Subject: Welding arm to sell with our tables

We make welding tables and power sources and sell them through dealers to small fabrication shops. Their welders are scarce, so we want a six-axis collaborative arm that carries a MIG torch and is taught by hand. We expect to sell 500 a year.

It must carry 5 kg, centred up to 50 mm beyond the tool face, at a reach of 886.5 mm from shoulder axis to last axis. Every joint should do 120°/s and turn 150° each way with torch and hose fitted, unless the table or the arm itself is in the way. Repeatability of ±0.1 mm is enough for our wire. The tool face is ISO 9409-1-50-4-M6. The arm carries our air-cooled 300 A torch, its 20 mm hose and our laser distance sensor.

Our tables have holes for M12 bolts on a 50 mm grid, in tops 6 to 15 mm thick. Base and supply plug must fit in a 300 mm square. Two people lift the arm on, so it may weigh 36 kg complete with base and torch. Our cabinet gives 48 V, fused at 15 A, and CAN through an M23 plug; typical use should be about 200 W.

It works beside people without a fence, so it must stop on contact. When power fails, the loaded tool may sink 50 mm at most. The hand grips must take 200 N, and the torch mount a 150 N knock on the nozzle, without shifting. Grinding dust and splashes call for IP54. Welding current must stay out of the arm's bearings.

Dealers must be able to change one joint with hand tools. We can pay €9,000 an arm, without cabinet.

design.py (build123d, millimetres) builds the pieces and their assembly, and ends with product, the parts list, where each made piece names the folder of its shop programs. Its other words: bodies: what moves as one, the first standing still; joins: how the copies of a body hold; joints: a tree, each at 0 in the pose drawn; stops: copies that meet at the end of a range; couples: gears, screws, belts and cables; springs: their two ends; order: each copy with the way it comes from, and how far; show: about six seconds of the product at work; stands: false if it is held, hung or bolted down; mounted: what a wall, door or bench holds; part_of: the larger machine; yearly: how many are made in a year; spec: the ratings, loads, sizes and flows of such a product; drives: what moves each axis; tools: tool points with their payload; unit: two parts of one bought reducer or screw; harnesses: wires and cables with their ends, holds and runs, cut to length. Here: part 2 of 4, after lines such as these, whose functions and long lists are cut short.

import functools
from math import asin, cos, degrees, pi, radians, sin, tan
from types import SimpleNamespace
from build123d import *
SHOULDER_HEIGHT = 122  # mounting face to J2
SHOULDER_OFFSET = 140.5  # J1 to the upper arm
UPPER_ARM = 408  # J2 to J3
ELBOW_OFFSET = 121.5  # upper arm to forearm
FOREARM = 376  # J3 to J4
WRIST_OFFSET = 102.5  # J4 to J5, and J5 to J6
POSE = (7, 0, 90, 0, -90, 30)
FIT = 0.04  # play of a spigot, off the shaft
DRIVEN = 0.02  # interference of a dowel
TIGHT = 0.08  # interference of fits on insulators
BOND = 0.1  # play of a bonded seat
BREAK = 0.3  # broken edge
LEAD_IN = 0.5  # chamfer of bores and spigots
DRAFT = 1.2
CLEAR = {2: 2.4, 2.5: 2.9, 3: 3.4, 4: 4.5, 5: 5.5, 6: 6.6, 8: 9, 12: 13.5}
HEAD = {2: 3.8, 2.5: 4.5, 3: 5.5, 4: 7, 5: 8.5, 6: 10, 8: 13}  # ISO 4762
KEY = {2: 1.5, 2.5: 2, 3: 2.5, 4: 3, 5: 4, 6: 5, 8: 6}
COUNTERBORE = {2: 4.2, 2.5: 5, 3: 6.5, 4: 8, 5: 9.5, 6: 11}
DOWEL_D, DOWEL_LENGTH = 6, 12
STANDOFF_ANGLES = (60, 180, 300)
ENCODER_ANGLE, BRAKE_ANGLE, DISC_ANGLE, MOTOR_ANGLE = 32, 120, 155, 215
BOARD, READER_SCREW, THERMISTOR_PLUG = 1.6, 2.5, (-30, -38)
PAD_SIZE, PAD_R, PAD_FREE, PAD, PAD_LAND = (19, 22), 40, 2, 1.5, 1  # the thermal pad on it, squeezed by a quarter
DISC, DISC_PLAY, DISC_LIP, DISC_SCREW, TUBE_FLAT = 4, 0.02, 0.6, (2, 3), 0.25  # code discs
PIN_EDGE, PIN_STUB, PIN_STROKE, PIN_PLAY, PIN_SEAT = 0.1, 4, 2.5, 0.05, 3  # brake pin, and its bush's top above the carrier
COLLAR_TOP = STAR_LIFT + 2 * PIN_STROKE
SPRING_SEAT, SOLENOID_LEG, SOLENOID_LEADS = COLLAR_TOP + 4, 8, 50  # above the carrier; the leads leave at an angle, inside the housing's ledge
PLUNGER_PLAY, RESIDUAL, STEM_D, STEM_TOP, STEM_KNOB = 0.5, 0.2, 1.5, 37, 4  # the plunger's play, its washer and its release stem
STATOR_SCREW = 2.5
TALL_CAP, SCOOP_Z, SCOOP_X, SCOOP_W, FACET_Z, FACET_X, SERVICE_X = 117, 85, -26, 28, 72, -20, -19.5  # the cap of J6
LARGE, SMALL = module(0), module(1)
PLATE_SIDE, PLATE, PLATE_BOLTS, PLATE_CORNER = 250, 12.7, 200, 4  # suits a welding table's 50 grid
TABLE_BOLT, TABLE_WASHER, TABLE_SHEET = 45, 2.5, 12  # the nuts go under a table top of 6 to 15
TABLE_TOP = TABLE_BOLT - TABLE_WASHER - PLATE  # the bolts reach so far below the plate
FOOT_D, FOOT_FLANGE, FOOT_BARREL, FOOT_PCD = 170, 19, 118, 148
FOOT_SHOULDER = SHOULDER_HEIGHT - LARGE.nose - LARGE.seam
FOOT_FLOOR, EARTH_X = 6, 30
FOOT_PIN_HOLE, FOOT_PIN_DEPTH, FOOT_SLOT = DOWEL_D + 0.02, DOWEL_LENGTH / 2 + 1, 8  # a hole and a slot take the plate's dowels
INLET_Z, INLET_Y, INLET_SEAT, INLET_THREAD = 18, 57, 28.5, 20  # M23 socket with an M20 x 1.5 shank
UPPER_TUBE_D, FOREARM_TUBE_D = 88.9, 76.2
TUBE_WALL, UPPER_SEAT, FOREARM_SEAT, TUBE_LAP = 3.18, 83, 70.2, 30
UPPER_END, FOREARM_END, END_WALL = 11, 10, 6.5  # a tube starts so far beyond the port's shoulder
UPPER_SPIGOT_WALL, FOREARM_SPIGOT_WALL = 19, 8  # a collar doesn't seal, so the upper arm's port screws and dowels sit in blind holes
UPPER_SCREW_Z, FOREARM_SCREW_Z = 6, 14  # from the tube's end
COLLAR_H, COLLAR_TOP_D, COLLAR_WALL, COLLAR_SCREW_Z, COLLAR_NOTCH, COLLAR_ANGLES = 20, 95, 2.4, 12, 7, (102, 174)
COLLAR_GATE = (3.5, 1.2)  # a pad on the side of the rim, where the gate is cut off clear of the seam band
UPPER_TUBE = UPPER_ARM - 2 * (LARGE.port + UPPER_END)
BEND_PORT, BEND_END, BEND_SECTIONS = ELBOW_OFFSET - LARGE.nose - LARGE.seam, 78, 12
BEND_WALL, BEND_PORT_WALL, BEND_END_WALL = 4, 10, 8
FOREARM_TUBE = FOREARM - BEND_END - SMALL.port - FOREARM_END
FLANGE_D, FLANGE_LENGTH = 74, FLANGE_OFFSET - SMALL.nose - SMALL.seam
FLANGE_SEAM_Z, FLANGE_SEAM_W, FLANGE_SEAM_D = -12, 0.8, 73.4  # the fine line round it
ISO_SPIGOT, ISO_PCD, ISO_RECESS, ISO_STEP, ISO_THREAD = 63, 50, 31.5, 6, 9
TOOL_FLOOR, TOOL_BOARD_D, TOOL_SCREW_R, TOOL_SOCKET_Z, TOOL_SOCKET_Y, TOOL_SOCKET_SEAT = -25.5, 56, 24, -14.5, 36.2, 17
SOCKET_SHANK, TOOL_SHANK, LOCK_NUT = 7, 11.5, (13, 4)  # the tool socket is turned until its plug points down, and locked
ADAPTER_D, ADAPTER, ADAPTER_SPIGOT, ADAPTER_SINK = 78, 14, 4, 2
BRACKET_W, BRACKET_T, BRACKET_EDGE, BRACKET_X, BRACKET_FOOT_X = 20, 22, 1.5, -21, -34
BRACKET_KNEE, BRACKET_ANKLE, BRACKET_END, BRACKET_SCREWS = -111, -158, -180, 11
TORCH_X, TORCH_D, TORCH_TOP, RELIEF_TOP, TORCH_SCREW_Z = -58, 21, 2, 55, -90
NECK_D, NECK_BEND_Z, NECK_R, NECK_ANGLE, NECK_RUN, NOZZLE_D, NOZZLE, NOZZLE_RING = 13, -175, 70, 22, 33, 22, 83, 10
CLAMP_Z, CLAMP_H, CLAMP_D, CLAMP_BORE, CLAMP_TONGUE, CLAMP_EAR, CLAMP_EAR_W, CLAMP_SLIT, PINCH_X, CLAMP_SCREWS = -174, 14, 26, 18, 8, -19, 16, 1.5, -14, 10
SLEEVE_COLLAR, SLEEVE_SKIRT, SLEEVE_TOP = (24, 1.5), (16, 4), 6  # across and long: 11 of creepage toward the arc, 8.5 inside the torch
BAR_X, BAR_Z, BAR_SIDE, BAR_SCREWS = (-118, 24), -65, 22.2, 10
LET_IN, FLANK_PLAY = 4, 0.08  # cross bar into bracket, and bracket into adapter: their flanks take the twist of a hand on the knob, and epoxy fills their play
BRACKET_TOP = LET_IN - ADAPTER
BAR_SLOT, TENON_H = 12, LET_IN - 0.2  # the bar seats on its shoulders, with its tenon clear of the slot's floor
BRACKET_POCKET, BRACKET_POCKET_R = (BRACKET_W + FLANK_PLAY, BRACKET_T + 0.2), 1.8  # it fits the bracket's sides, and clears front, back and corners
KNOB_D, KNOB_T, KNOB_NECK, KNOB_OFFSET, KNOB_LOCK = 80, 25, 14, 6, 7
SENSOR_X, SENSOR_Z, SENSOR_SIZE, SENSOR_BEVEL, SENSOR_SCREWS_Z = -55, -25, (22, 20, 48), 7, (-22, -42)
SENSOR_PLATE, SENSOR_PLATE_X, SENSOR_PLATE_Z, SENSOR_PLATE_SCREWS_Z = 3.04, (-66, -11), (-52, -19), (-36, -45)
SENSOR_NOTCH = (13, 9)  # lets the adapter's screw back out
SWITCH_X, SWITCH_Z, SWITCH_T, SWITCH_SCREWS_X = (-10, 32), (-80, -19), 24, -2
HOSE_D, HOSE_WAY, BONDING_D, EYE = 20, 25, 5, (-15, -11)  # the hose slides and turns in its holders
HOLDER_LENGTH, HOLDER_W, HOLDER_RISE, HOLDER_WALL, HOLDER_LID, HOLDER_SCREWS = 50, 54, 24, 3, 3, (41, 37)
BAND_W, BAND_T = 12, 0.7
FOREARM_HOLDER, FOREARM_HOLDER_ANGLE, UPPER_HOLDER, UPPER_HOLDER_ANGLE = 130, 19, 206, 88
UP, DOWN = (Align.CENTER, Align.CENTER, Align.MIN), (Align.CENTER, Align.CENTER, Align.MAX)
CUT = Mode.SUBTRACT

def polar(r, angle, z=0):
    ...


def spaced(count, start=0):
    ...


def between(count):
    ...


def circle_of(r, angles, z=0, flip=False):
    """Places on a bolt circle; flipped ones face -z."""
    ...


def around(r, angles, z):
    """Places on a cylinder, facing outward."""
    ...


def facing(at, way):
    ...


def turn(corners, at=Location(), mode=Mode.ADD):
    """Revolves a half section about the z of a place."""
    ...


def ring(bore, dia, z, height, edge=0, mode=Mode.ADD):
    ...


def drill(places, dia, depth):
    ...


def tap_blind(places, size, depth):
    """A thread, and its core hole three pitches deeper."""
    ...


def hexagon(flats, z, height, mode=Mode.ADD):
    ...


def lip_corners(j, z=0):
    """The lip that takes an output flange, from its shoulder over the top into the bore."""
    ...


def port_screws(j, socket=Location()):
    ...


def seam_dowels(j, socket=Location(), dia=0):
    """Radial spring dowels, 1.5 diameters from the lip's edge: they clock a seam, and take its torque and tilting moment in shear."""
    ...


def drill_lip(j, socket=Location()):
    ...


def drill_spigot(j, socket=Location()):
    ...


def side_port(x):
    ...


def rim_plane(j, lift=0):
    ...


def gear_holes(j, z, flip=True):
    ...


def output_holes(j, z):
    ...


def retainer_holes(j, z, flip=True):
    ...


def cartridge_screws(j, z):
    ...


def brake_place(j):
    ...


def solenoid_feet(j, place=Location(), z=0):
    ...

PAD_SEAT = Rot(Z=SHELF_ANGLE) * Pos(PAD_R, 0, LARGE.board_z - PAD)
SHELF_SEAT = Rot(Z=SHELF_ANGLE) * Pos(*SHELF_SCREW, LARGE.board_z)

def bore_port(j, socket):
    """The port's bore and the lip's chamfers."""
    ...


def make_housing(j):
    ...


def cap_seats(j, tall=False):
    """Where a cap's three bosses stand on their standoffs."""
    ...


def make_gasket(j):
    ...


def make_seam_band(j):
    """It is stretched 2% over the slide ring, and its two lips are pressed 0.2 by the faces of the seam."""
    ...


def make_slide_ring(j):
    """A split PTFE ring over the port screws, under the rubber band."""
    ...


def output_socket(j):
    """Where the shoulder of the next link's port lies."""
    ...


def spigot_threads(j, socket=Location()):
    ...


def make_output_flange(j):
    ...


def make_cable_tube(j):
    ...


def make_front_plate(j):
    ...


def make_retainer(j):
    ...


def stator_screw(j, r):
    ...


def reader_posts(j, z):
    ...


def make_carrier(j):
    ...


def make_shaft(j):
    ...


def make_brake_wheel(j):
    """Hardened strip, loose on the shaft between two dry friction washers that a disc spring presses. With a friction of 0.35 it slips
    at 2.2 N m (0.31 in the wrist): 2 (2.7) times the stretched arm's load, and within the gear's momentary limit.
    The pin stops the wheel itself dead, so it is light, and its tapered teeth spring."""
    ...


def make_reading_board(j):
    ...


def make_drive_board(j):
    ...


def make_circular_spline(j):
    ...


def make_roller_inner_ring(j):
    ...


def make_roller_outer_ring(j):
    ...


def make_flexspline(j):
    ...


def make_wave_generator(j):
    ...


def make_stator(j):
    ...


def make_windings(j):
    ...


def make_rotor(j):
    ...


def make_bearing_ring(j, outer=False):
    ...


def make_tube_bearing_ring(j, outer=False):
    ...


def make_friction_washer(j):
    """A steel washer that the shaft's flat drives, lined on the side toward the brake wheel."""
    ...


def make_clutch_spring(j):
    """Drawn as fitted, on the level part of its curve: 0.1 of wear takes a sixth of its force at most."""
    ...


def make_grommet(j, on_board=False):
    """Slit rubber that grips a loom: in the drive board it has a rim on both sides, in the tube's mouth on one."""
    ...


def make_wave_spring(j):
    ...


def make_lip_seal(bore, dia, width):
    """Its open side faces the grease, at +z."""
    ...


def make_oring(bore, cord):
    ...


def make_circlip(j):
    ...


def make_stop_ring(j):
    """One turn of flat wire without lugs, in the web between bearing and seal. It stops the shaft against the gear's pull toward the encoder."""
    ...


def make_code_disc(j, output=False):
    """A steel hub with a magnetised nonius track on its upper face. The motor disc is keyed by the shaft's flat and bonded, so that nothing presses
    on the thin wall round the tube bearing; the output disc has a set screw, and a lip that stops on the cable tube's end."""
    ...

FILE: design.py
def make_solenoid(j):
    """A pot coil on two legs that bridge the brake pin's collar."""
    with BuildPart() as solenoid:
        r, low, pocket = j.solenoid_d / 2, COLLAR_TOP + 0.5, j.spring_d / 2 + 0.3
        bore, stem = (j.plunger_d + PLUNGER_PLAY) / 2, (STEM_D + PLUNGER_PLAY) / 2 + 0.1
        turn([(pocket, low), (r, low), (r, j.solenoid_top, LEAD_IN), (stem, j.solenoid_top), (stem, j.pole), (bore, j.pole),
              (bore, SPRING_SEAT), (pocket, SPRING_SEAT)])
        with Locations(*solenoid_feet(j)):
            Cylinder(2.5, SOLENOID_LEG, align=UP)
        with Locations((0, -r - 0.2, SOLENOID_LEG - 2), (0, r + 0.2, SOLENOID_LEG - 2)):
            Box(3, 2.6, 5.5, align=UP)
        drill(solenoid_feet(j, z=SOLENOID_LEG), CLEAR[2] - 0.2, SOLENOID_LEG)
    return solenoid.part


def make_plunger(j):
    """Soft iron, kept off the pole by a brass washer; its stainless stem ends above the drive board, where a hand lifts the brake with the cap off."""
    r, stem, knob, top, floor = j.plunger_d / 2, STEM_D / 2, STEM_KNOB / 2, j.pole - RESIDUAL, COLLAR_TOP + PIN_STUB + 0.5
    with BuildPart() as plunger:
        turn([(0, floor), (j.pin_stub / 2, floor), (j.pin_stub / 2, COLLAR_TOP), (r, COLLAR_TOP), (r, top), (r - BREAK, top), (r - BREAK, j.pole), (stem, j.pole),
              (stem, STEM_TOP - 1.5), (knob, STEM_TOP - 1.5), (knob, STEM_TOP, BREAK), (0, STEM_TOP)])
    return plunger.part


def make_thermal_pad():
    """It leads the bridge's 4 W into the housing with a rise of about 15 K. Drawn as squeezed."""
    with BuildPart() as pad:
        Box(*PAD_SIZE, PAD, align=UP)
    return pad.part


# ================================================================ plate, foot and links
def foot_bolts(z):
    return circle_of(FOOT_PCD / 2, between(4), z)


def foot_dowels(z, flip=False):
    return circle_of(FOOT_PCD / 2, spaced(2), z, flip)


def table_bolts(z):
    return [Pos(x * PLATE_BOLTS / 2, y * PLATE_BOLTS / 2, z) for x in (-1, 1) for y in (-1, 1)]


def make_table_plate():
    with BuildPart() as plate:
        with BuildSketch():
            RectangleRounded(PLATE_SIDE, PLATE_SIDE, PLATE_CORNER)
        extrude(amount=PLATE)
        drill(foot_bolts(PLATE), 8, PLATE)
        drill(foot_dowels(PLATE), DOWEL_D - DRIVEN, PLATE)
        chamfer(plate.edges().filter_by(Plane.XY), BREAK)
        drill(table_bolts(PLATE), CLEAR[12], PLATE)
    return plate.part


def foot_corners():
    bore, barrel = LARGE.spigot_d / 2, FOOT_BARREL / 2
    return [(0, 0), (FOOT_D / 2, 0, LEAD_IN), (FOOT_D / 2, FOOT_FLANGE, 1), (barrel, FOOT_FLANGE, 1), (barrel, FOOT_SHOULDER, BREAK),
            *lip_corners(LARGE, FOOT_SHOULDER), (bore, FOOT_FLOOR), (0, FOOT_FLOOR)]


INLET = facing((0, INLET_Y, INLET_Z), (0, 1, 0))


def make_foot():
    """One dowel locates it, in a reamed hole. The other only clocks it, in a slot that points at the first, so their distance needn't match."""
    hole, slot = foot_dowels(0, flip=True)
    with BuildPart() as foot:
        turn(foot_corners())
        drill_lip(LARGE, Pos(Z=FOOT_SHOULDER))
        drill(foot_bolts(FOOT_FLANGE), CLEAR[8], FOOT_FLANGE)
        drill([hole], FOOT_PIN_HOLE, FOOT_PIN_DEPTH)
        drill([hole], DOWEL_D - 0.2, FOOT_PIN_DEPTH + 1)
        with BuildSketch(Plane(slot)):
            SlotOverall(FOOT_SLOT, FOOT_PIN_HOLE)
        extrude(amount=-FOOT_PIN_DEPTH, mode=CUT)
        drill([Pos(EARTH_X, 0, FOOT_FLOOR)], 4, FOOT_FLOOR)  # earth screw
        drill([INLET * Pos(Z=FOOT_D / 2 - INLET_Y)], INLET_SEAT, FOOT_D / 2 - INLET_Y)
        drill([INLET], INLET_THREAD, 12)
    return foot.part


def tube_end_corners(j, start, seat, flange_d, wall):
    """From the port's shoulder outward: spigot, stop, flange, and the seat that is bonded into the tube."""
    bore, spigot, r, end = seat / 2 - END_WALL, (j.spigot_d - j.play) / 2, (seat - BOND) / 2, start + TUBE_LAP
    step = [(j.lip_d / 2, j.lip), (j.lip_d / 2, j.seam), (flange_d / 2, j.seam, BREAK)] if flange_d > j.lip_d else [(flange_d / 2, j.lip, BREAK)]
    throat = [(bore, start), (spigot - wall, start), (spigot - wall, -3, 1)]
    return [(spigot, -3, 1), (spigot, j.lip), *step, (flange_d / 2, start, BREAK), (r, start), (r, end, 1), (bore, end, 1), *throat]


UPPER_END_CORNERS = tube_end_corners(LARGE, UPPER_END, UPPER_SEAT, LARGE.lip_d - 2, UPPER_SPIGOT_WALL)
FOREARM_END_CORNERS = tube_end_corners(SMALL, FOREARM_END, FOREARM_SEAT, FOREARM_TUBE_D, FOREARM_SPIGOT_WALL)


def upper_tube_screws(r):
    return around(r, spaced(4, sum(COLLAR_ANGLES) / 2), UPPER_END + UPPER_SCREW_Z)


def collar_screws(r, angle):
    return around(r, spaced(2, angle), LARGE.seam + COLLAR_SCREW_Z)


def forearm_screws(r, z):
    return around(r, spaced(2, 90), z)


def bonding_screw(r):
    return around(r, [215], FOREARM_END + FOREARM_SCREW_Z)


def make_upper_tube_end():
    with BuildPart() as end:
        turn(UPPER_END_CORNERS)
        tap_blind(spigot_threads(LARGE), LARGE.screw, LARGE.spigot_thread)
        drill(upper_tube_screws(UPPER_SEAT / 2), 4, END_WALL + 1)
        drill_spigot(LARGE)
        for angle in COLLAR_ANGLES:
            drill(collar_screws(UPPER_SEAT / 2, angle), 3, END_WALL + 1)
    return end.part


def make_forearm_tube_end():
    with BuildPart() as end:
        turn(FOREARM_END_CORNERS)
        drill(spigot_threads(SMALL), SMALL.screw, 10)
        drill_spigot(SMALL)
        drill(forearm_screws(FOREARM_SEAT / 2, FOREARM_END + FOREARM_SCREW_Z), 3, END_WALL + 1)
        drill(bonding_screw(FOREARM_SEAT / 2), 4, END_WALL + 1)
    return end.part


def tube_corners(dia, seat, length):
    bore, lap = dia / 2 - TUBE_WALL, TUBE_LAP + 1
    return [(seat / 2, 0, LEAD_IN), (dia / 2, 0, BREAK), (dia / 2, length, BREAK), (seat / 2, length, LEAD_IN),
            (seat / 2, length - lap), (bore, length - lap - 1), (bore, lap + 1), (seat / 2, lap)]


UPPER_TUBE_ENDS = [Pos(Z=-UPPER_END), Pos(Z=UPPER_TUBE + UPPER_END) * Rot(X=180)]
FOREARM_TUBE_SCREWS = forearm_screws(FOREARM_TUBE_D / 2, FOREARM_SCREW_Z) + forearm_screws(FOREARM_TUBE_D / 2, FOREARM_TUBE - FOREARM_SCREW_Z)
BONDING_HOLE = Pos(Z=FOREARM_TUBE + FOREARM_END) * Rot(Y=180) * bonding_screw(FOREARM_TUBE_D / 2)[0]
SINK_M3, SUNK = 7.1, 0.2  # countersink for ISO 10642 M3, and how deep the head lies


def countersink(places):
    with Locations(*places):
        Cone(0, SINK_M3 / 2, SINK_M3 / 2, align=DOWN, mode=CUT)


def make_upper_tube():
    with BuildPart() as tube:
        turn(tube_corners(UPPER_TUBE_D, UPPER_SEAT, UPPER_TUBE))
        for end, angle in zip(UPPER_TUBE_ENDS, COLLAR_ANGLES):
            drill([end * place for place in upper_tube_screws(UPPER_TUBE_D / 2)], CLEAR[4], 5)
            drill([end * place for place in collar_screws(UPPER_TUBE_D / 2, angle)], CLEAR[3], 5)
    return tube.part


def make_forearm_tube():
    with BuildPart() as tube:
        turn(tube_corners(FOREARM_TUBE_D, FOREARM_SEAT, FOREARM_TUBE))
        drill(FOREARM_TUBE_SCREWS, CLEAR[3], 5)
        countersink(FOREARM_TUBE_SCREWS)
        drill([BONDING_HOLE], CLEAR[4], 5)
    return tube.part


COLLAR_BORE = UPPER_TUBE_D / 2 + 0.15
COLLAR_SEAT = COLLAR_BORE + COLLAR_WALL


def collar_room():
    low, top = LARGE.port_d / 2 - COLLAR_WALL - 0.2, COLLAR_H - COLLAR_WALL
    with BuildPart() as room:
        with BuildSketch(Plane.XZ):
            with BuildLine():
                RadiusArc((low, 0), (COLLAR_BORE + 1.5, top), -60)
                Polyline((COLLAR_BORE + 1.5, top), (COLLAR_BORE + 0.05, top), (COLLAR_BORE, COLLAR_H), (0, COLLAR_H), (0, 0), (low, 0))
            make_face()
        revolve(axis=Axis.Z)
        for side in (-1, 1):  # bosses behind the screw notches
            with BuildSketch(Plane.XY.offset(COLLAR_SCREW_Z - COLLAR_NOTCH / 2 - 2)):
                with Locations((side * (COLLAR_BORE + 10.35), 0)):
                    Rectangle(20, COLLAR_NOTCH + 4)
            extrude(amount=12, taper=-1, mode=CUT)
    return room.part


def collar_outside():
    with BuildPart() as collar:
        with BuildSketch(Plane.XZ):
            with BuildLine():
                RadiusArc((LARGE.port_d / 2, 0), (COLLAR_TOP_D / 2, COLLAR_H), -60)
                Polyline((COLLAR_TOP_D / 2, COLLAR_H), (0, COLLAR_H), (0, 0), (LARGE.port_d / 2, 0))
            make_face()
        revolve(axis=Axis.Z)
        for side in (-1, 1):
            with BuildSketch(Plane.XY.offset(COLLAR_SCREW_Z - COLLAR_NOTCH / 2)):
                with Locations((side * (COLLAR_SEAT + 10), 0)):
                    Rectangle(20, COLLAR_NOTCH)
            extrude(amount=COLLAR_H, taper=-1, mode=CUT)
        with Locations((0, -LARGE.port_d / 2, 0)):
            Box(COLLAR_GATE[0], COLLAR_WALL / 2, COLLAR_GATE[1], align=(Align.CENTER, Align.MIN, Align.MIN))
    return collar.part


def make_collar():
    with BuildPart() as collar:
        add(collar_outside())
        add(collar_room(), mode=CUT)
        drill(around(COLLAR_SEAT, spaced(2), COLLAR_SCREW_Z), CLEAR[3], 4)
    return collar.part


@functools.cache
def bend_sweep(hollow=False):
    """The elbow bend's outside, or the room inside it: round sections between two parabolas."""
    middles = []
    with BuildPart() as bend:
        for t in (k / BEND_SECTIONS for k in range(BEND_SECTIONS + 1)):
            inside, outside = (Vector(side * FOREARM_TUBE_D / 2 + (BEND_PORT - side * FOREARM_TUBE_D / 2) * (1 - t) ** 2, 0,
                                      side * LARGE.port_d / 2 + (BEND_END - side * LARGE.port_d / 2) * t ** 2) for side in (1, -1))
            wall = BEND_WALL + (BEND_PORT_WALL - BEND_WALL) * (1 - t) ** 6 + (BEND_END_WALL - BEND_WALL) * t ** 6
            middles.append((inside + outside) / 2)
            with BuildSketch(Plane(middles[-1], x_dir=inside - outside, z_dir=(inside - outside).cross(Vector(0, 1, 0)))):
                Circle((inside - outside).length / 2 - wall * hollow)
        sweep(path=Edge.make_spline(middles), multisection=True)
    return bend.part


def bend_skin(stock=0):
    with BuildPart() as skin:
        add(bend_sweep())
        with Locations(side_port(BEND_PORT)):
            Cylinder(LARGE.lip_d / 2 + stock, LARGE.lip + stock, align=UP)
        r, end = (FOREARM_SEAT - BOND) / 2 + stock, BEND_END + TUBE_LAP + stock
        turn([(0, BEND_END), (r, BEND_END), (r, end, 1), (0, end)])
    return skin.part


def bend_room(prints=1):
    with BuildPart() as room:
        add(bend_sweep(hollow=True))
        with Locations(side_port(BEND_PORT)):
            Cylinder(LARGE.port_d / 2 - BEND_PORT_WALL - 0.3, LARGE.lip + prints, align=UP)
        with Locations((0, 0, BEND_END)):
            Cylinder(FOREARM_TUBE_D / 2 - BEND_END_WALL - 0.3, TUBE_LAP + prints, align=UP)
    return room.part


def make_elbow_bend():
    with BuildPart() as bend:
        add(bend_skin())
        add(bend_room(), mode=CUT)
        bore_port(LARGE, side_port(BEND_PORT))
        drill_lip(LARGE, side_port(BEND_PORT))
        drill(forearm_screws(FOREARM_SEAT / 2, BEND_END + FOREARM_SCREW_Z), 3, END_WALL)
    return bend.part


def tool_flange_corners():
    face, r, bore = -FLANGE_LENGTH, FLANGE_D / 2, SMALL.spigot_d / 2
    return [(0, face + ISO_STEP), (ISO_RECESS / 2, face + ISO_STEP), (ISO_RECESS / 2, face, LEAD_IN), (ISO_SPIGOT / 2, face, LEAD_IN),
            (ISO_SPIGOT / 2, face + ISO_STEP), (r, face + ISO_STEP, 1), (r, 0, BREAK), *lip_corners(SMALL), (bore, TOOL_FLOOR),
            (TOOL_SCREW_R - 3, TOOL_FLOOR), (TOOL_SCREW_R - 3, TOOL_FLOOR - 4), (0, TOOL_FLOOR - 4)]


TOOL_SOCKET = Plane((0, TOOL_SOCKET_Y, TOOL_SOCKET_Z), x_dir=(0, 0, -1), z_dir=(0, 1, 0)).location


def make_tool_flange():
    with BuildPart() as flange:
        turn(tool_flange_corners())
        ring(FLANGE_SEAM_D, FLANGE_D + 1, FLANGE_SEAM_Z, FLANGE_SEAM_W, mode=CUT)
        drill_lip(SMALL)
        tap_blind(circle_of(ISO_PCD / 2, between(4), -FLANGE_LENGTH, flip=True), 6, ISO_THREAD + 0.5)
        drill(circle_of(ISO_PCD / 2, [0], -FLANGE_LENGTH, flip=True), DOWEL_D + 0.01, DOWEL_LENGTH / 2 + 1)
        drill(circle_of(ISO_PCD / 2, [0], -FLANGE_LENGTH, flip=True), DOWEL_D - 0.2, DOWEL_LENGTH / 2 + 2)
        tap_blind(circle_of(TOOL_SCREW_R, (90, 270), TOOL_FLOOR), READER_SCREW, 6)
        drill([TOOL_SOCKET * Pos(Z=2)], TOOL_SOCKET_SEAT, 2)
        drill([TOOL_SOCKET], 8, 8)
    return flange.part


# ================================================================ welding set
ADAPTER_CORNERS = [(0, -ADAPTER), (ADAPTER_D / 2, -ADAPTER, LEAD_IN), (ADAPTER_D / 2, 0, LEAD_IN), ((ISO_RECESS - FIT) / 2, 0),
                   ((ISO_RECESS - FIT) / 2, ADAPTER_SPIGOT, LEAD_IN), (0, ADAPTER_SPIGOT)]


def bracket_screws(z):
    return [Pos(BRACKET_X, side * BRACKET_SCREWS / 2, z) for side in (-1, 1)]


def from_front(points, y):
    return [facing((x, y, z), (0, -1, 0)) for x, z in points]


def from_behind(points, y):
    return [facing((x, y, z), (0, 1, 0)) for x, z in points]


CLAMP_HOLES = [(BRACKET_FOOT_X + side * CLAMP_SCREWS / 2, CLAMP_Z + CLAMP_H / 2) for side in (-1, 1)]
BAR_HOLES = [(BRACKET_X + side * BAR_SCREWS / 2, BAR_Z) for side in (-1, 1)]
BAR_SEAT = Plane((BRACKET_X, BRACKET_T / 2, BAR_Z), x_dir=(1, 0, 0), z_dir=(0, -1, 0))
SWITCH_HOLES = [(SWITCH_SCREWS_X, BAR_Z + side * BAR_SCREWS / 2) for side in (-1, 1)]
SENSOR_PLATE_HOLES = [(BRACKET_X - 4, z) for z in SENSOR_PLATE_SCREWS_Z]
SENSOR_HOLES = [(SENSOR_X, z) for z in SENSOR_SCREWS_Z]
SPARE_HOLES = [(BRACKET_X, TORCH_SCREW_Z)]  # for an accessory; a screw keeps spatter out
TORCH_SCREW = facing((BRACKET_X + BRACKET_W / 2, 0, TORCH_SCREW_Z), (1, 0, 0))
TORCH_BOSS = Pos(X=-TORCH_X - BRACKET_W) * TORCH_SCREW


def bracket_pocket():
    with BuildSketch(Plane((BRACKET_X, 0, -ADAPTER))) as outline:
        RectangleRounded(*BRACKET_POCKET, BRACKET_POCKET_R)
    return outline.sketch


def make_adapter():
    with BuildPart() as adapter:
        turn(ADAPTER_CORNERS)
        extrude(bracket_pocket(), LET_IN, mode=CUT)
        chamfer(adapter.edges(Select.LAST).group_by(Axis.Z)[0], BREAK)
        drill(circle_of(ISO_PCD / 2, between(4)), CLEAR[6], ADAPTER)
        drill(circle_of(ISO_PCD / 2, between(4), -ADAPTER, flip=True), COUNTERBORE[6], ADAPTER_SINK)
        drill([Pos(X=ISO_PCD / 2)], DOWEL_D - DRIVEN, ADAPTER)
        drill(bracket_screws(0), CLEAR[5], ADAPTER)
        drill(bracket_screws(0), COUNTERBORE[5], 6)
    return adapter.part


def bracket_outline(longer=0):
    spine = [(BRACKET_X, BRACKET_TOP + longer), (BRACKET_X, BRACKET_KNEE), (BRACKET_FOOT_X, BRACKET_ANKLE), (BRACKET_FOOT_X, BRACKET_END - longer)]
    with BuildSketch() as outline:
        Polygon(*[(x - BRACKET_W / 2, z) for x, z in spine], *[(x + BRACKET_W / 2, z) for x, z in reversed(spine)], align=None)
        fillet(outline.vertices().filter_by_position(Axis.Y, BRACKET_ANKLE, BRACKET_KNEE), 12)
    return outline.sketch

def make_bracket():
    with BuildPart() as bracket:
        extrude(Plane.XZ * bracket_outline(), BRACKET_T / 2, both=True)
        chamfer(bracket.edges().filter_by(Plane.XY, reverse=True), BRACKET_EDGE)
        chamfer(bracket.edges().group_by(Axis.Z)[-1].filter_by(Axis.Y), LEAD_IN)
        with Locations(BAR_SEAT):
            Box(BRACKET_W, BAR_SLOT, LET_IN, align=UP, mode=CUT)
        chamfer(bracket.edges(Select.LAST).filter_by(Axis.X).group_by(Axis.Y)[-1], BREAK)
        tap_blind(bracket_screws(BRACKET_TOP), 5, 13.5)
        drill(from_front(CLAMP_HOLES, -BRACKET_T / 2), 4, BRACKET_T)
        tap_blind(from_behind(BAR_HOLES, BRACKET_T / 2), 5, 14.5)
        tap_blind(from_front(SPARE_HOLES, -BRACKET_T / 2), 5, 7.5)
        tap_blind(from_front(SENSOR_PLATE_HOLES, -BRACKET_T / 2), 4, 8.5)
        drill([TORCH_SCREW], CLEAR[5], BRACKET_W)
    return bracket.part


def clamp_outline():
    """Round the torch's axis: a collar, its ears, and the tongue that lies on the bracket."""
    reach = BRACKET_FOOT_X + BRACKET_W / 2 - TORCH_X
    with BuildSketch() as outline:
        Circle(CLAMP_D / 2)
        Rectangle(-CLAMP_EAR, CLAMP_EAR_W, align=(Align.MAX, Align.CENTER))
        with Locations((0, -BRACKET_T / 2)):
            Rectangle(reach, CLAMP_TONGUE, align=(Align.MIN, Align.MAX))
        fillet([corner for corner in outline.vertices() if Vector(corner).length < CLAMP_D / 2 + 0.1], 2.5)
    return outline.sketch


def make_neck_clamp():
    with BuildPart() as clamp:
        extrude(clamp_outline(), CLAMP_H)
        drill([Pos(Z=CLAMP_H)], CLAMP_BORE, CLAMP_H)
        with Locations((CLAMP_EAR, 0, 0)):
            Box(-2 * CLAMP_EAR, CLAMP_SLIT, CLAMP_H, align=UP, mode=CUT)
        pinch = from_front([(PINCH_X, CLAMP_H / 2)], -CLAMP_EAR_W / 2)
        drill(pinch, 4, CLAMP_EAR_W)
        drill(pinch, CLEAR[4], CLAMP_EAR_W / 2)
        drill(from_front([(x - TORCH_X, CLAMP_H / 2) for x, _ in CLAMP_HOLES], -BRACKET_T / 2 - CLAMP_TONGUE), CLEAR[4], CLAMP_TONGUE)
    return clamp.part


def sleeve_corners():
    """A collar and a skirt shield the clamp on the side of the arc, and the other end reaches into the torch's body."""
    (collar_d, collar), (skirt_d, skirt) = SLEEVE_COLLAR, SLEEVE_SKIRT
    bore, r, top = (NECK_D - TIGHT) / 2, CLAMP_BORE / 2 - 0.01, CLAMP_H + SLEEVE_TOP
    return [(bore, -collar - skirt), (skirt_d / 2, -collar - skirt), (skirt_d / 2, -collar), (collar_d / 2, -collar), (collar_d / 2, 0, BREAK),
            (r, 0), (r, top, BREAK), (bore, top, BREAK)]


def make_sleeve():
    """Keeps the welding current away from the arm's bearings."""
    with BuildPart() as sleeve:
        turn(sleeve_corners())
    return sleeve.part


BAR_Y = (BRACKET_T + BAR_SIDE) / 2
BAR_ENDS = [Plane((x, BAR_Y, BAR_Z), x_dir=(0, 0, side), z_dir=(side, 0, 0)).location for x, side in zip(BAR_X, (-1, 1))]


def knob_locks(r):
    """Set screws that keep the offset knobs from turning on their studs."""
    return from_front([(BAR_X[0] + KNOB_LOCK, BAR_Z), (BAR_X[1] - KNOB_LOCK, BAR_Z)], BAR_Y - r)


def make_cross_bar():
    with BuildPart() as bar:
        with Locations((sum(BAR_X) / 2, BAR_Y, BAR_Z)):
            Box(BAR_X[1] - BAR_X[0], BAR_SIDE, BAR_SIDE)
        with Locations(BAR_SEAT):
            Box(BRACKET_W, BAR_SLOT - FLANK_PLAY, TENON_H, align=UP)
        chamfer(bar.edges().group_by(Axis.Y)[0], LEAD_IN)
        tap_blind(BAR_ENDS, 8, 12)
        drill(knob_locks(BAR_SIDE / 2), 4, BAR_SIDE / 2)
        drill(from_front(BAR_HOLES, BRACKET_T / 2 - TENON_H), CLEAR[5], BAR_SIDE + TENON_H)
        drill(from_front(SWITCH_HOLES, BRACKET_T / 2), CLEAR[4], BAR_SIDE)
    return bar.part


def make_sensor_plate():
    (x0, x1), (z0, z1) = SENSOR_PLATE_X, SENSOR_PLATE_Z
    with BuildPart() as plate:
        with BuildSketch() as outline:
            with Locations(((x0 + x1) / 2, (z0 + z1) / 2)):
                Rectangle(x1 - x0, z1 - z0)
            with Locations((x1, z1)):
                Rectangle(*SENSOR_NOTCH, align=Align.MAX, mode=CUT)
            fillet(outline.vertices(), 2)
        extrude(amount=SENSOR_PLATE)
        drill([Pos(x, z, SENSOR_PLATE) for x, z in SENSOR_PLATE_HOLES], CLEAR[4], SENSOR_PLATE)
        drill([Pos(x, z, SENSOR_PLATE) for x, z in SENSOR_HOLES], CLEAR[3], SENSOR_PLATE)
        countersink([Pos(x, z) * Rot(X=180) for x, z in SENSOR_HOLES])
    return plate.part


def band_loop(tube_d, grow):
    """The inside of a band clamp: round the tube, and over the floor of the hose saddle."""
    r, floor = tube_d / 2 + grow, tube_d / 2 + HOLDER_WALL + grow
    leaves = degrees(asin(HOLDER_W / (tube_d + 2 * HOLDER_WALL)))
    lands = leaves + 30
    with BuildSketch() as loop:
        with BuildLine():
            ThreePointArc(*(polar(r, a) for a in (lands, 180, -lands)))
            ThreePointArc(*(polar(floor, a) for a in (leaves, 0, -leaves)))
            for side in (-1, 1):
                Line(polar(floor, side * leaves), polar(r, side * lands))
        make_face()
    return loop.sketch


def holder_screws(x):
    return [facing((x, y * HOLDER_SCREWS[0] / 2, z * HOLDER_SCREWS[1] / 2), (1, 0, 0)) for z in (-1, 1) for y in (-1, 1)]


def saddle_form(tube_d, inset=0):
    """A hose saddle's outside, or with its wall as inset its room; z runs along the tube, and the hose lies toward +x."""
    r, wide, long = tube_d / 2, HOLDER_W / 2 - inset, HOLDER_LENGTH / 2 - inset
    top, tip = r + HOLDER_RISE, (r ** 2 - (HOLDER_W / 2 - 3) ** 2) ** 0.5
    with BuildPart() as form:
        with BuildSketch():
            Polygon((tip, 0.8 - wide), (top, -wide), (top, wide), (tip, wide - 0.8), align=None)
            Circle(r + inset, mode=CUT)
        extrude(amount=HOLDER_LENGTH, both=True)
        with BuildSketch(Plane.XZ):
            side = [(tip, BAND_W / 2 + 3 - inset), (top - 16, long - 0.4), (top, long)]
            Polygon(*[(x, -z) for x, z in side], *reversed(side), align=None)
        extrude(amount=r, both=True, mode=Mode.INTERSECT)
    return form.part


def hose_way():
    """The bore of a hose holder, with flared mouths."""
    r, end = HOSE_WAY / 2, HOLDER_LENGTH / 2 + 1
    with BuildPart() as bore:
        turn([(0, -end), (r + 2, -end), (r, 5 - end), (r, end - 5), (r + 2, end), (0, end)])
    return bore.part


def saddle_room(tube_d):
    top = tube_d / 2 + HOLDER_RISE
    with BuildPart() as room:
        add(saddle_form(tube_d, HOLDER_WALL))
        for place in holder_screws(top):  # bosses for the inserts
            turn([(2.5, 0), (4.5, 0), (4.9, -30), (2.22, -30)], place, CUT)
        add(Pos(X=top) * hose_way())
        add(saddle_form(tube_d), mode=Mode.INTERSECT)
    return room.part


def band_window(tube_d, side):
    floor = tube_d / 2 + HOLDER_WALL
    with BuildPart() as window:
        with Locations((0, side * (HOLDER_W - HOLDER_WALL - 2), 0)):
            Box(floor - 3, HOLDER_W, BAND_W + 0.6, align=(Align.MIN, Align.CENTER, Align.CENTER))
        Cylinder(floor, 2 * BAND_W, mode=CUT)
    return window.part


def saddle_eye(tube_d):
    return Pos(tube_d / 2 + HOLDER_RISE + EYE[0], EYE[1], HOLDER_LENGTH / 2)


def make_hose_saddle(tube_d):
    with BuildPart() as saddle:
        add(saddle_form(tube_d))
        add([saddle_room(tube_d), band_window(tube_d, 1), band_window(tube_d, -1)], mode=CUT)
        drill([saddle_eye(tube_d)], BONDING_D, HOLDER_LENGTH)
    return saddle.part


def lid_outside():
    with BuildPart() as lid:
        with BuildSketch():
            Rectangle(2 * HOLDER_LID, HOLDER_W)
            Circle(HOSE_WAY / 2 + HOLDER_WALL)
        extrude(amount=HOLDER_LENGTH, both=True)
        with BuildSketch(Plane.YZ):
            Rectangle(HOLDER_W, HOLDER_LENGTH)
        extrude(amount=HOSE_D, taper=DRAFT, mode=Mode.INTERSECT)
        drill(holder_screws(HOLDER_LID), CLEAR[4], HOLDER_LID)
    return lid.part


def make_hose_lid():
    with BuildPart() as lid:
        add(lid_outside())
        add(hose_way(), mode=CUT)
    return lid.part


def make_band_clamp(tube_d):
    with BuildPart() as band:
        extrude(band_loop(tube_d, BAND_T) - band_loop(tube_d, 0), BAND_W / 2, both=True)
        with Locations(*circle_of(tube_d / 2 + 4.8, [-90])):  # worm housing and screw
            Box(9, 14, BAND_W + 1)
            Cylinder(3.5, 24, rotation=(90, 0, 0))
    return band.part


NECK_END = Pos(NECK_R, 0, NECK_BEND_Z) * Rot(Y=-NECK_ANGLE) * Pos(-NECK_R, 0, -NECK_RUN) * Rot(X=180)  # its z points along the wire
NECK_TOP = CLAMP_Z + CLAMP_H
DIFFUSER_D, NOZZLE_BORE = 16, 19


def make_torch_body():
    r = TORCH_D / 2
    with BuildPart() as body:
        turn([(0, NECK_TOP), (r, NECK_TOP, 1), (r, NECK_TOP + 22, 0.6), (r - 1, NECK_TOP + 22), (r - 1, NECK_TOP + 24), (r, NECK_TOP + 24, 0.6),
              (r, TORCH_TOP), (0, TORCH_TOP)])
        with BuildSketch(Plane.XZ):  # the handle's spine
            Polygon((0, -125), (8, -125), (20, -95), (20, -ADAPTER - 4), (0, -ADAPTER - 4), align=None)
        spine = extrude(amount=r - 1.5, both=True, mode=Mode.PRIVATE)
        add(spine.fillet(4, spine.edges().group_by(Axis.X)[-1].filter_by(Axis.Z)))
        for z, d in ((-60, 9), (-87, 5)):  # its screws
            with Locations(facing((11, -r + 0.2, z), (0, -1, 0))):
                Cylinder(d / 2, 3, align=DOWN)
                Cylinder(d / 4, 2, align=DOWN, mode=CUT)
        with Locations(TORCH_BOSS):
            Cylinder(6, 9, align=DOWN)
        drill([TORCH_BOSS], 5, 12)
        drill([Pos(Z=TORCH_TOP)], 6, TORCH_TOP - NECK_TOP)  # way of wire and gas
        drill([Pos(Z=NECK_TOP + 20)], NECK_D, 20)
        drill([Pos(Z=NECK_TOP + SLEEVE_TOP)], CLAMP_BORE + 0.2, SLEEVE_TOP)
    return body.part


def make_strain_relief():
    """A spring round the hose, its coils drawn as ribs."""
    coils = 11
    step, r = (RELIEF_TOP - TORCH_TOP) / coils, TORCH_D / 2
    with BuildPart() as relief:
        ribs = [(r + out, TORCH_TOP + (k + up) * step) for k in range(coils) for out, up in ((0.8, 0.1), (2.2, 0.4), (2.2, 0.7), (0.8, 1))]
        turn([(r, TORCH_TOP - 8), (r + 1.5, TORCH_TOP - 8), (r + 1.5, TORCH_TOP), *ribs, (r - 0.2, RELIEF_TOP), (r - 0.2, TORCH_TOP), (r, TORCH_TOP)])
    return relief.part


def make_torch_neck():
    bend_end, end = (NECK_END * Pos(Z=-NECK_RUN)).position, (NECK_END * Pos(Z=NOZZLE_RING + 8)).position
    with BuildPart() as neck:
        with BuildLine():
            Line((0, 0, NECK_TOP + 20), (0, 0, NECK_BEND_Z))
            TangentArc((0, 0, NECK_BEND_Z), bend_end, tangent=(0, 0, -1))
            Line(bend_end, end)
        with BuildSketch(Plane.XY.offset(NECK_TOP + 20)):
            Circle(NECK_D / 2)
            Circle(3, mode=CUT)
        sweep()
    return neck.part


def make_nozzle_ring():
    """Its sleeve carries the nozzle, and keeps it off the live diffuser."""
    with BuildPart() as insulator:
        ring(NECK_D, NOZZLE_D + 4, 0, NOZZLE_RING, 1.5)
        ring(DIFFUSER_D + 0.1, NOZZLE_BORE, NOZZLE_RING - 1, 21, LEAD_IN)
    return insulator.part


def make_diffuser():
    with BuildPart() as diffuser:
        z = NOZZLE_RING
        turn([(NECK_D / 2, z), (DIFFUSER_D / 2, z), (DIFFUSER_D / 2, z + 18, 1), (5.5, z + 18), (5.5, z + 42, 1), (3, z + 42), (3, z + 8), (NECK_D / 2, z + 8)])
        drill(around(5.5, spaced(4), z + 26), 2.5, 5)
    return diffuser.part


def make_contact_tip():
    with BuildPart() as tip:  # M6, for 1 mm wire
        z = NOZZLE_RING + 42
        turn([(0.55, z - 7), (3, z - 7, LEAD_IN), (3, z), (4, z), (4, NOZZLE - 10), (2, NOZZLE - 2), (0.55, NOZZLE - 2)])
    return tip.part


def make_nozzle():
    with BuildPart() as nozzle:
        bore = (NOZZLE_BORE - TIGHT) / 2
        turn([(bore, NOZZLE_RING), (NOZZLE_D / 2, NOZZLE_RING), (NOZZLE_D / 2, 48), (7.2, NOZZLE, LEAD_IN), (5.8, NOZZLE), (bore, 48)])
    return nozzle.part


def make_knob():
    """A palm knob on an M8 stud; its head stands off centre."""
    with BuildPart() as knob:
        with Locations((KNOB_OFFSET, 0, KNOB_NECK)):
            Cylinder(KNOB_D / 2, KNOB_T, align=UP)
        fillet(knob.edges().sort_by(Axis.Z)[-1], 15)
        fillet(knob.edges().sort_by(Axis.Z)[0], 9)
        with BuildSketch(Plane.XZ):
            with BuildLine():
                Polyline((18, KNOB_NECK), (0, KNOB_NECK), (0, -10), (4, -10), (4, 0), (10, 0), (10, KNOB_NECK - 8))
                RadiusArc((10, KNOB_NECK - 8), (18, KNOB_NECK), 8)
            make_face()
        revolve(axis=Axis.Z)
    return knob.part


def make_sensor():
    """Its back lies on y = 0, and it looks down."""
    wide, deep, high = SENSOR_SIZE
    with BuildPart() as sensor:
        Box(wide, deep, high, align=(Align.CENTER, Align.MAX, Align.CENTER))
        chamfer(sensor.edges().group_by(Axis.Z)[-1].sort_by(Axis.X)[0], SENSOR_BEVEL)
        chamfer(sensor.edges(), 1.5)
        with Locations((0, -deep / 2, -high / 2)):
            Box(wide - 7, deep - 7, 1, mode=CUT)  # window
        with Locations((0, -deep, 0)):
            Box(wide - 6, 0.6, high - 2 * SENSOR_BEVEL, mode=CUT)  # label field
        drill(from_behind([(0, z - SENSOR_Z) for z in SENSOR_SCREWS_Z], 0), 3, 7)
    return sensor.part


def make_teach_switch():
    """A three-position enabling switch under the welder's fingers, behind the cross bar."""
    (x0, x1), (z0, z1), y = SWITCH_X, SWITCH_Z, BAR_Y + BAR_SIDE / 2
    with BuildPart() as switch:
        with Locations(((x0 + x1) / 2, y + SWITCH_T / 2, z0)):
            Box(x1 - x0, SWITCH_T, z1 - z0, align=UP)
        fillet(switch.edges(), 3)
        with Locations(((x0 + x1) / 2, y + SWITCH_T / 2, z0)):
            Cylinder(9, 21, align=DOWN)
        fillet(switch.edges().sort_by(Axis.Z)[0], 2)
        drill(from_front(SWITCH_HOLES, y), 4, 10)
    return switch.part


# ================================================================ connectors and fasteners
def make_socket(thread, shank, collar, nose_d, nose):
    """A round panel socket; the panel's face lies on z = 0."""
    with BuildPart() as socket:
        turn([(0, -shank), (thread / 2, -shank, LEAD_IN), (thread / 2, 0), (collar / 2, 0, BREAK), (collar / 2, 3, LEAD_IN), (nose_d / 2, 3),
              (nose_d / 2, 3 + nose, BREAK), (nose_d / 2 - 1.2, 3 + nose), (nose_d / 2 - 1.2, 2 + nose), (0, 2 + nose)])
    return socket.part


INLET_PLUG = 72


def make_inlet_plug():
    with BuildPart() as plug:
        turn([(11.5, 0), (13.5, 0, 1), (13.5, 20, 1), (11.5, 20), (11.5, 24), (13, 24, LEAD_IN), (13, 56, 2), (9, 56), (9, INLET_PLUG, 2),
              (0, INLET_PLUG), (0, 12), (11.5, 12)])
        hexagon(21, 57, 9)
    return plug.part


def make_tool_plug():
    """An angled M8 plug; its cable leaves along +x."""
    with BuildPart() as plug:
        turn([(4, 0), (5.5, 0, LEAD_IN), (5.5, 7, LEAD_IN), (5, 7), (5, 17, 1.5), (0, 17), (0, 6), (4, 6)])
        with Locations(facing((0, 0, 11.5), (1, 0, 0))):
            Cone(4.2, 3, 20, align=UP)
    return plug.part


def make_dust_cap():
    with BuildPart() as cap:
        turn([(4, 0), (5.5, 0), (5.5, 8, 1), (0, 8), (0, 6), (4, 6)])
    return cap.part


def make_panel_nut(flats, height):
    with BuildPart() as nut:
        hexagon(flats, 0, height)
        drill([Pos(Z=height)], 8, height)
    return nut.part


@functools.cache
def make_cap_screw(size, length):
    with BuildPart() as screw:
        turn([(0, -length), (size / 2, -length, size / 9), (size / 2, 0), (HEAD[size] / 2, 0), (HEAD[size] / 2, size, size / 11), (0, size)])
        hexagon(KEY[size], 0.45 * size, size, CUT)
    return screw.part


@functools.cache
def make_button_screw(size, length):
    r, high = 0.95 * size, 0.55 * size
    with BuildPart() as screw:
        turn([(0, -length), (size / 2, -length, size / 9), (size / 2, 0), (r, 0), (r, 0.15 * high), (0.85 * r, 0.55 * high), (0.45 * r, high), (0, high)])
        hexagon(0.63 * size, 0.4 * high, high, CUT)
    return screw.part


def make_countersunk_screw(size, length):
    with BuildPart() as screw:
        turn([(0, -length), (size / 2, -length, size / 9), (size / 2, -0.62 * size), (1.12 * size, 0), (0, 0)])
        hexagon(0.66 * size, -0.44 * size, size, CUT)
    return screw.part


def make_set_screw(size, length):
    with BuildPart() as screw:
        turn([(0, -length), (size / 2, -length, size / 9), (size / 2, 0), (0, 0)])
        hexagon(size / 2, -0.4 * length, length, CUT)
    return screw.part


def make_table_bolt():
    with BuildPart() as bolt:
        hexagon(18, 0, 7.5)
        turn([(0, 0), (10.4, 0), (10.4, 7.5, 1.2), (0, 7.5)], mode=Mode.INTERSECT)
        Cylinder(6, TABLE_BOLT, align=DOWN)
    return bolt.part


def make_table_nut():
    with BuildPart() as nut:
        hexagon(18, 0, 10.8)
        ring(12, 20.8, 0, 10.8, 1.2, Mode.INTERSECT)
    return nut.part


def make_washer(bore, dia, thickness):
    with BuildPart() as washer:
        ring(bore, dia, 0, thickness)
    return washer.part


def make_dowel(dia=DOWEL_D, length=DOWEL_LENGTH):
    with BuildPart() as dowel:
        turn([(0, 0), (dia / 2, 0, dia / 12), (dia / 2, length, dia / 12), (0, length)])
    return dowel.part


def make_seam_dowel(j):
    """ISO 8752, drawn as fitted, with its slot in the line of the torque. It is 0.3 larger when free, so it bears in both holes though they are drilled apart."""
    (dia, length), wall = j.seam_dowel, j.seam_dowel[0] / 5
    with BuildPart() as dowel:
        ring(dia - 2 * wall, dia, -length, length, BREAK)
        Box(0.12 * dia, dia, length, align=(Align.CENTER, Align.MAX, Align.MAX), mode=CUT)
    return dowel.part


STUD, STANDOFF_THREAD = {2.5: 5, 3: 6}, 7


def make_standoff(size, length):
    with BuildPart() as standoff:
        hexagon(size + 2.5, 0, length)
        turn([(0, -STUD[size]), (size / 2, -STUD[size], BREAK), (size / 2, 0), (0, 0)])
        drill([Pos(Z=length)], size, STANDOFF_THREAD)
    return standoff.part


def make_tie_mount():
    with BuildPart() as mount:
        Box(16, 16, 2, align=UP)
        Box(6, 12, 8, align=UP)
        with Locations((0, 0, 2)):
            Box(6, 7, 4, align=UP, mode=CUT)
    return mount.part


def make_insert():
    with BuildPart() as insert:
        ring(4, 5, -8, 8)
    return insert.part


def make_wing_screw():
    with BuildPart() as screw:
        turn([(0, -12), (2, -12, BREAK), (2, 0), (3.8, 0), (3.8, 8), (6, 10), (6, 18, 1), (0, 18)])
        with BuildSketch(Plane.XY.offset(12)):
            SlotOverall(26, 6)
        extrude(amount=10, taper=5)
    return screw.part


# ================================================================ places
X, Y, Z = Vector(1, 0, 0), Vector(0, 1, 0), Vector(0, 0, 1)
SHOULDER = Z * (TABLE_TOP + PLATE + SHOULDER_HEIGHT)
UPPER_ARM_FOOT = SHOULDER - X * SHOULDER_OFFSET
UPPER_ARM_HEAD = UPPER_ARM_FOOT + Z * UPPER_ARM
ELBOW = UPPER_ARM_HEAD + X * ELBOW_OFFSET
WRIST = ELBOW - Y * FOREARM
SIZES = [LARGE] * 3 + [SMALL] * 3
MODULES = [Plane(centre, x_dir=port, z_dir=cap).location for centre, port, cap in (
    (SHOULDER, -X, Z), (UPPER_ARM_FOOT, Z, -X), (UPPER_ARM_HEAD, -Z, -X),
    (WRIST, Y, X), (WRIST - X * WRIST_OFFSET, X, Y), (WRIST - (X + Y) * WRIST_OFFSET, Y, Z))]
TABLE = Pos(Z=TABLE_TOP) * Rot(Z=-POSE[0])
FOOT = TABLE * Pos(Z=PLATE)
BEND = Plane(ELBOW, x_dir=-X, z_dir=-Y).location
PORTS = [place * side_port(j.port) for j, place in zip(SIZES, MODULES)]
OUTPUTS = [socket * output_socket(j).inverse() for j, socket in zip(SIZES, (  # as dowelled to the next link
    FOOT * Pos(Z=FOOT_SHOULDER), PORTS[0], BEND * side_port(BEND_PORT), PORTS[4], PORTS[5], MODULES[5] * Rot(Z=-POSE[5]) * output_socket(SMALL)))]
TIE_MOUNT = FOOT * Pos(0, 18, FOOT_FLOOR)
FLANGE = OUTPUTS[5] * output_socket(SMALL)
TOOL = FLANGE * Pos(Z=-FLANGE_LENGTH)
TOOL_OUTLET = FLANGE * TOOL_SOCKET * Pos(Z=LOCK_NUT[1] + 0.5)
TORCH = TOOL * Pos(X=TORCH_X)
SOCKETS = {"Large": [FOOT * Pos(Z=FOOT_SHOULDER), *PORTS[:3], BEND * side_port(BEND_PORT)], "Small": [*PORTS[3:], FLANGE]}
UPPER_TUBE_AT = PORTS[1] * Pos(Z=UPPER_END)
UPPER_ENDS = [UPPER_TUBE_AT * end for end in UPPER_TUBE_ENDS]
FOREARM_TUBE_AT = BEND * Pos(Z=BEND_END)
SADDLES = [Plane(UPPER_ARM_FOOT + Z * UPPER_HOLDER, x_dir=X, z_dir=Z).location * Rot(Z=UPPER_HOLDER_ANGLE),
           Plane(ELBOW - Y * FOREARM_HOLDER, x_dir=Z, z_dir=Y).location * Rot(Z=FOREARM_HOLDER_ANGLE)]
HOLDERS = [saddle * Pos(X=dia / 2 + HOLDER_RISE) for saddle, dia in zip(SADDLES, (UPPER_TUBE_D, FOREARM_TUBE_D))]
BONDING = FOREARM_TUBE_AT * BONDING_HOLE
SENSOR = TOOL * Pos(SENSOR_X, -BRACKET_T / 2 - SENSOR_PLATE, SENSOR_Z)
SERVICE = MODULES[5] * Pos(SERVICE_X, 0, SCOOP_Z)
READER_SCREWS = [place * post for j, place in zip(SIZES, MODULES) for post in circle_of(j.post_r, STANDOFF_ANGLES, j.reader_z + BOARD)]
BRAKES = [place * brake_place(j) for j, place in zip(SIZES, MODULES)]
STATOR_SCREWS = [place * stator_screw(j, j.stator_d / 2 + STATOR_SCREW)[0] for j, place in zip(SIZES, MODULES)]
CAP_WELLS = [MODULES[k] * seat * Pos(Z=j.cap_wall) for k, j in enumerate(SIZES) for seat in cap_seats(j, k == 5)]
HERE, OVER = Location(), Rot(X=180)


def copies(piece, frames, *places):
    return [frame * place * piece for frame in frames for place in places or [HERE]]


def of_size(j, frames):
    return frames[:3] if j is LARGE else frames[3:]


def in_joints(j, piece, *places):
    return copies(piece, of_size(j, MODULES), *places)


def on_outputs(j, piece, *places):
    return copies(piece, of_size(j, OUTPUTS), *places)


def output_disc_place(j):
    return Rot(Z=DISC_ANGLE) * Pos(Z=j.output_disc_z + DISC) * OVER


def disc_screw(k):
    """The output disc's set screw, on the cable tube's flat."""
    j = SIZES[k]
    return MODULES[k] * output_disc_place(j) * around(j.tube_flat + DISC_SCREW[1], [0], DISC / 2)[0]


if __name__ == "__main__":
    assembly = Compound(children=[
        TABLE * make_table_plate(),  # Table plate-1
        *copies(make_washer(13, 24, TABLE_WASHER), [TABLE], *table_bolts(PLATE), *table_bolts(-TABLE_SHEET - TABLE_WASHER)),  # Table washer
        *copies(make_table_bolt(), [TABLE], *table_bolts(PLATE + TABLE_WASHER)),  # Table bolt
        *copies(make_table_nut(), [TABLE], *[place * OVER for place in table_bolts(-TABLE_SHEET - TABLE_WASHER)]),  # Table nut
        *copies(make_dowel(), [HERE], *[FOOT * place for place in foot_dowels(-DOWEL_LENGTH / 2)], TOOL * Pos(ISO_PCD / 2, 0, -DOWEL_LENGTH / 2)),  # Dowel
        FOOT * make_foot(),  # Foot-1
        *copies(make_washer(8.4, 16, 1.6), [FOOT], *foot_bolts(FOOT_FLANGE)),  # Foot washer
        *copies(make_cap_screw(8, 30), [FOOT], *foot_bolts(FOOT_FLANGE + 1.6)),  # Foot screw
        FOOT * Pos(EARTH_X, 0, FOOT_FLOOR) * make_washer(4.3, 9, 0.5),  # Earth washer-1
        FOOT * Pos(EARTH_X, 0, FOOT_FLOOR + 0.5) * make_cap_screw(4, 6),  # Earth screw-1
        TIE_MOUNT * make_tie_mount(),  # Tie mount-1
        FOOT * INLET * make_socket(INLET_THREAD, 7, 25, 23, 18),  # Inlet socket-1
        FOOT * INLET * Pos(Z=9) * make_inlet_plug(),  # Inlet plug-1
        *in_joints(LARGE, make_housing(LARGE)),  # Large housing
        *in_joints(LARGE, make_carrier(LARGE)),  # Large carrier
        *in_joints(LARGE, make_stator(LARGE), Pos(Z=LARGE.stack_z)),  # Large stator
        *in_joints(LARGE, make_windings(LARGE), Pos(Z=LARGE.stack_z)),  # Large windings
        *in_joints(LARGE, make_rotor(LARGE), Pos(Z=LARGE.stack_z)),  # Large rotor
        *in_joints(LARGE, make_shaft(LARGE)),  # Large shaft
        *in_joints(LARGE, make_bearing_ring(LARGE), Pos(Z=LARGE.front_bearing_z), Pos(Z=LARGE.wall_z)),  # Large bearing inner ring
        *in_joints(LARGE, make_bearing_ring(LARGE, outer=True), Pos(Z=LARGE.front_bearing_z), Pos(Z=LARGE.wall_z)),  # Large bearing outer ring
        *in_joints(LARGE, make_stop_ring(LARGE), Pos(Z=LARGE.front_bearing_z)),  # Large retaining ring
        *in_joints(LARGE, make_wave_spring(LARGE), Pos(Z=LARGE.wall_z + LARGE.bearing_w)),  # Large wave washer
        *in_joints(LARGE, make_front_plate(LARGE)),  # Large front plate
        *in_joints(LARGE, make_lip_seal(LARGE.shaft_d, LARGE.seal_d, LARGE.seal_w), Pos(Z=LARGE.seal_z + LARGE.seal_w) * OVER),  # Large shaft seal
        *in_joints(LARGE, make_retainer(LARGE), Pos(Z=LARGE.retainer_z)),  # Large retainer
        *in_joints(LARGE, make_cap_screw(*LARGE.retainer_screw), *retainer_holes(LARGE, LARGE.plate_z)),  # Large retainer screw
        *in_joints(LARGE, make_cap_screw(*LARGE.cartridge_screw), *cartridge_screws(LARGE, LARGE.plate_z + LARGE.cartridge_sink)),  # Large cartridge screw
        *in_joints(LARGE, make_dowel(*LARGE.stack_dowel), Pos(LARGE.gear_pcd / 2, 0, LARGE.brim_z + 0.5)),  # Large cartridge dowel
        *in_joints(LARGE, make_brake_wheel(LARGE), Pos(Z=LARGE.star_z)),  # Large brake wheel
        *in_joints(LARGE, make_friction_washer(LARGE), Pos(Z=LARGE.clutch_z), Pos(Z=LARGE.clutch_spring_z) * OVER),  # Large friction washer
        *in_joints(LARGE, make_clutch_spring(LARGE), Pos(Z=LARGE.clutch_spring_z)),  # Large disc spring
        *in_joints(LARGE, make_code_disc(LARGE), Pos(Z=LARGE.motor_disc_z)),  # Large motor code disc
        *in_joints(LARGE, make_code_disc(LARGE, output=True), output_disc_place(LARGE)),  # Large output code disc
        *in_joints(LARGE, make_tube_bearing_ring(LARGE), Pos(Z=LARGE.tube_bearing_z)),  # Large tube bearing inner ring
        *in_joints(LARGE, make_tube_bearing_ring(LARGE, outer=True), Pos(Z=LARGE.tube_bearing_z)),  # Large tube bearing outer ring
        *in_joints(LARGE, make_standoff(READER_SCREW, LARGE.reader_post), *reader_posts(LARGE, LARGE.post_z)),  # Large reader standoff
        *in_joints(LARGE, make_reading_board(LARGE), Pos(Z=LARGE.reader_z)),  # Large reading board
        *in_joints(LARGE, make_oring(LARGE.rear_oring, LARGE.cord), Pos(Z=LARGE.plate_z - 0.4 * LARGE.cord)),  # Large rear O-ring
        *in_joints(LARGE, make_flexspline(LARGE)),  # Large flexspline
        *in_joints(LARGE, make_wave_generator(LARGE)),  # Large wave generator
        *in_joints(LARGE, make_roller_outer_ring(LARGE)),  # Large crossed roller outer ring
        *on_outputs(LARGE, make_roller_inner_ring(LARGE)),  # Large crossed roller inner ring
        *on_outputs(LARGE, make_circular_spline(LARGE)),  # Large circular spline
        *in_joints(LARGE, make_cap_screw(LARGE.screw, LARGE.gear_screw), *gear_holes(LARGE, LARGE.gear_head_z)),  # Large gear screw
        *in_joints(LARGE, make_circlip(LARGE), Pos(Z=LARGE.cam_z - LARGE.clip), Pos(Z=LARGE.rear_clip_z)),  # Large circlip
        *on_outputs(LARGE, make_output_flange(LARGE)),  # Large output flange
        *in_joints(LARGE, make_cable_tube(LARGE), Rot(Z=DISC_ANGLE)),  # Large cable tube
        *on_outputs(LARGE, make_lip_seal(LARGE.tip_d, LARGE.tip_seal_d, LARGE.seal_w), Pos(Z=LARGE.tip_seal_z)),  # Large output seal
        *on_outputs(LARGE, make_oring(LARGE.front_oring, LARGE.cord), Pos(Z=-LARGE.nose - 0.4 * LARGE.cord)),  # Large front O-ring

        *on_outputs(LARGE, make_cap_screw(LARGE.screw, LARGE.output_screw), *output_holes(LARGE, LARGE.output_head_z)),  # Large output screw
        *in_joints(LARGE, make_standoff(LARGE.pillar, LARGE.pillar_h), *circle_of(LARGE.pillar_r, STANDOFF_ANGLES, LARGE.pillar_z)),  # Large board standoff
        *in_joints(LARGE, make_drive_board(LARGE), Pos(Z=LARGE.board_z)),  # Large drive board
        *in_joints(LARGE, make_thermal_pad(), PAD_SEAT),  # Thermal pad
        *in_joints(LARGE, make_cap_screw(LARGE.pillar, 8), SHELF_SEAT * Pos(Z=BOARD)),  # Large board screw
        *in_joints(LARGE, make_grommet(LARGE, on_board=True), Pos(Z=LARGE.board_z + BOARD)),  # Large board grommet
        *on_outputs(LARGE, make_grommet(LARGE), Pos(Z=LARGE.face_z) * OVER),  # Large tube grommet
        *in_joints(LARGE, make_gasket(LARGE), rim_plane(LARGE).location),  # Large gasket
        *copies(make_button_screw(LARGE.screw, LARGE.port_screw), SOCKETS["Large"], *port_screws(LARGE)),  # Large port screw
        *copies(make_seam_dowel(LARGE), SOCKETS["Large"], *seam_dowels(LARGE)),  # Large seam dowel
        *copies(make_slide_ring(LARGE), SOCKETS["Large"], Pos(Z=0.1)),  # Large slide ring
        *copies(make_seam_band(LARGE), SOCKETS["Large"]),  # Large seam band
        *in_joints(SMALL, make_housing(SMALL)),  # Small housing
        *in_joints(SMALL, make_carrier(SMALL)),  # Small carrier
        *in_joints(SMALL, make_stator(SMALL), Pos(Z=SMALL.stack_z)),  # Small stator
        *in_joints(SMALL, make_windings(SMALL), Pos(Z=SMALL.stack_z)),  # Small windings
        *in_joints(SMALL, make_rotor(SMALL), Pos(Z=SMALL.stack_z)),  # Small rotor
        *in_joints(SMALL, make_shaft(SMALL)),  # Small shaft
        *in_joints(SMALL, make_bearing_ring(SMALL), Pos(Z=SMALL.front_bearing_z), Pos(Z=SMALL.wall_z)),  # Small bearing inner ring
        *in_joints(SMALL, make_bearing_ring(SMALL, outer=True), Pos(Z=SMALL.front_bearing_z), Pos(Z=SMALL.wall_z)),  # Small bearing outer ring
        *in_joints(SMALL, make_stop_ring(SMALL), Pos(Z=SMALL.front_bearing_z)),  # Small retaining ring
        *in_joints(SMALL, make_wave_spring(SMALL), Pos(Z=SMALL.wall_z + SMALL.bearing_w)),  # Small wave washer
        *in_joints(SMALL, make_front_plate(SMALL)),  # Small front plate
        *in_joints(SMALL, make_lip_seal(SMALL.shaft_d, SMALL.seal_d, SMALL.seal_w), Pos(Z=SMALL.seal_z + SMALL.seal_w) * OVER),  # Small shaft seal
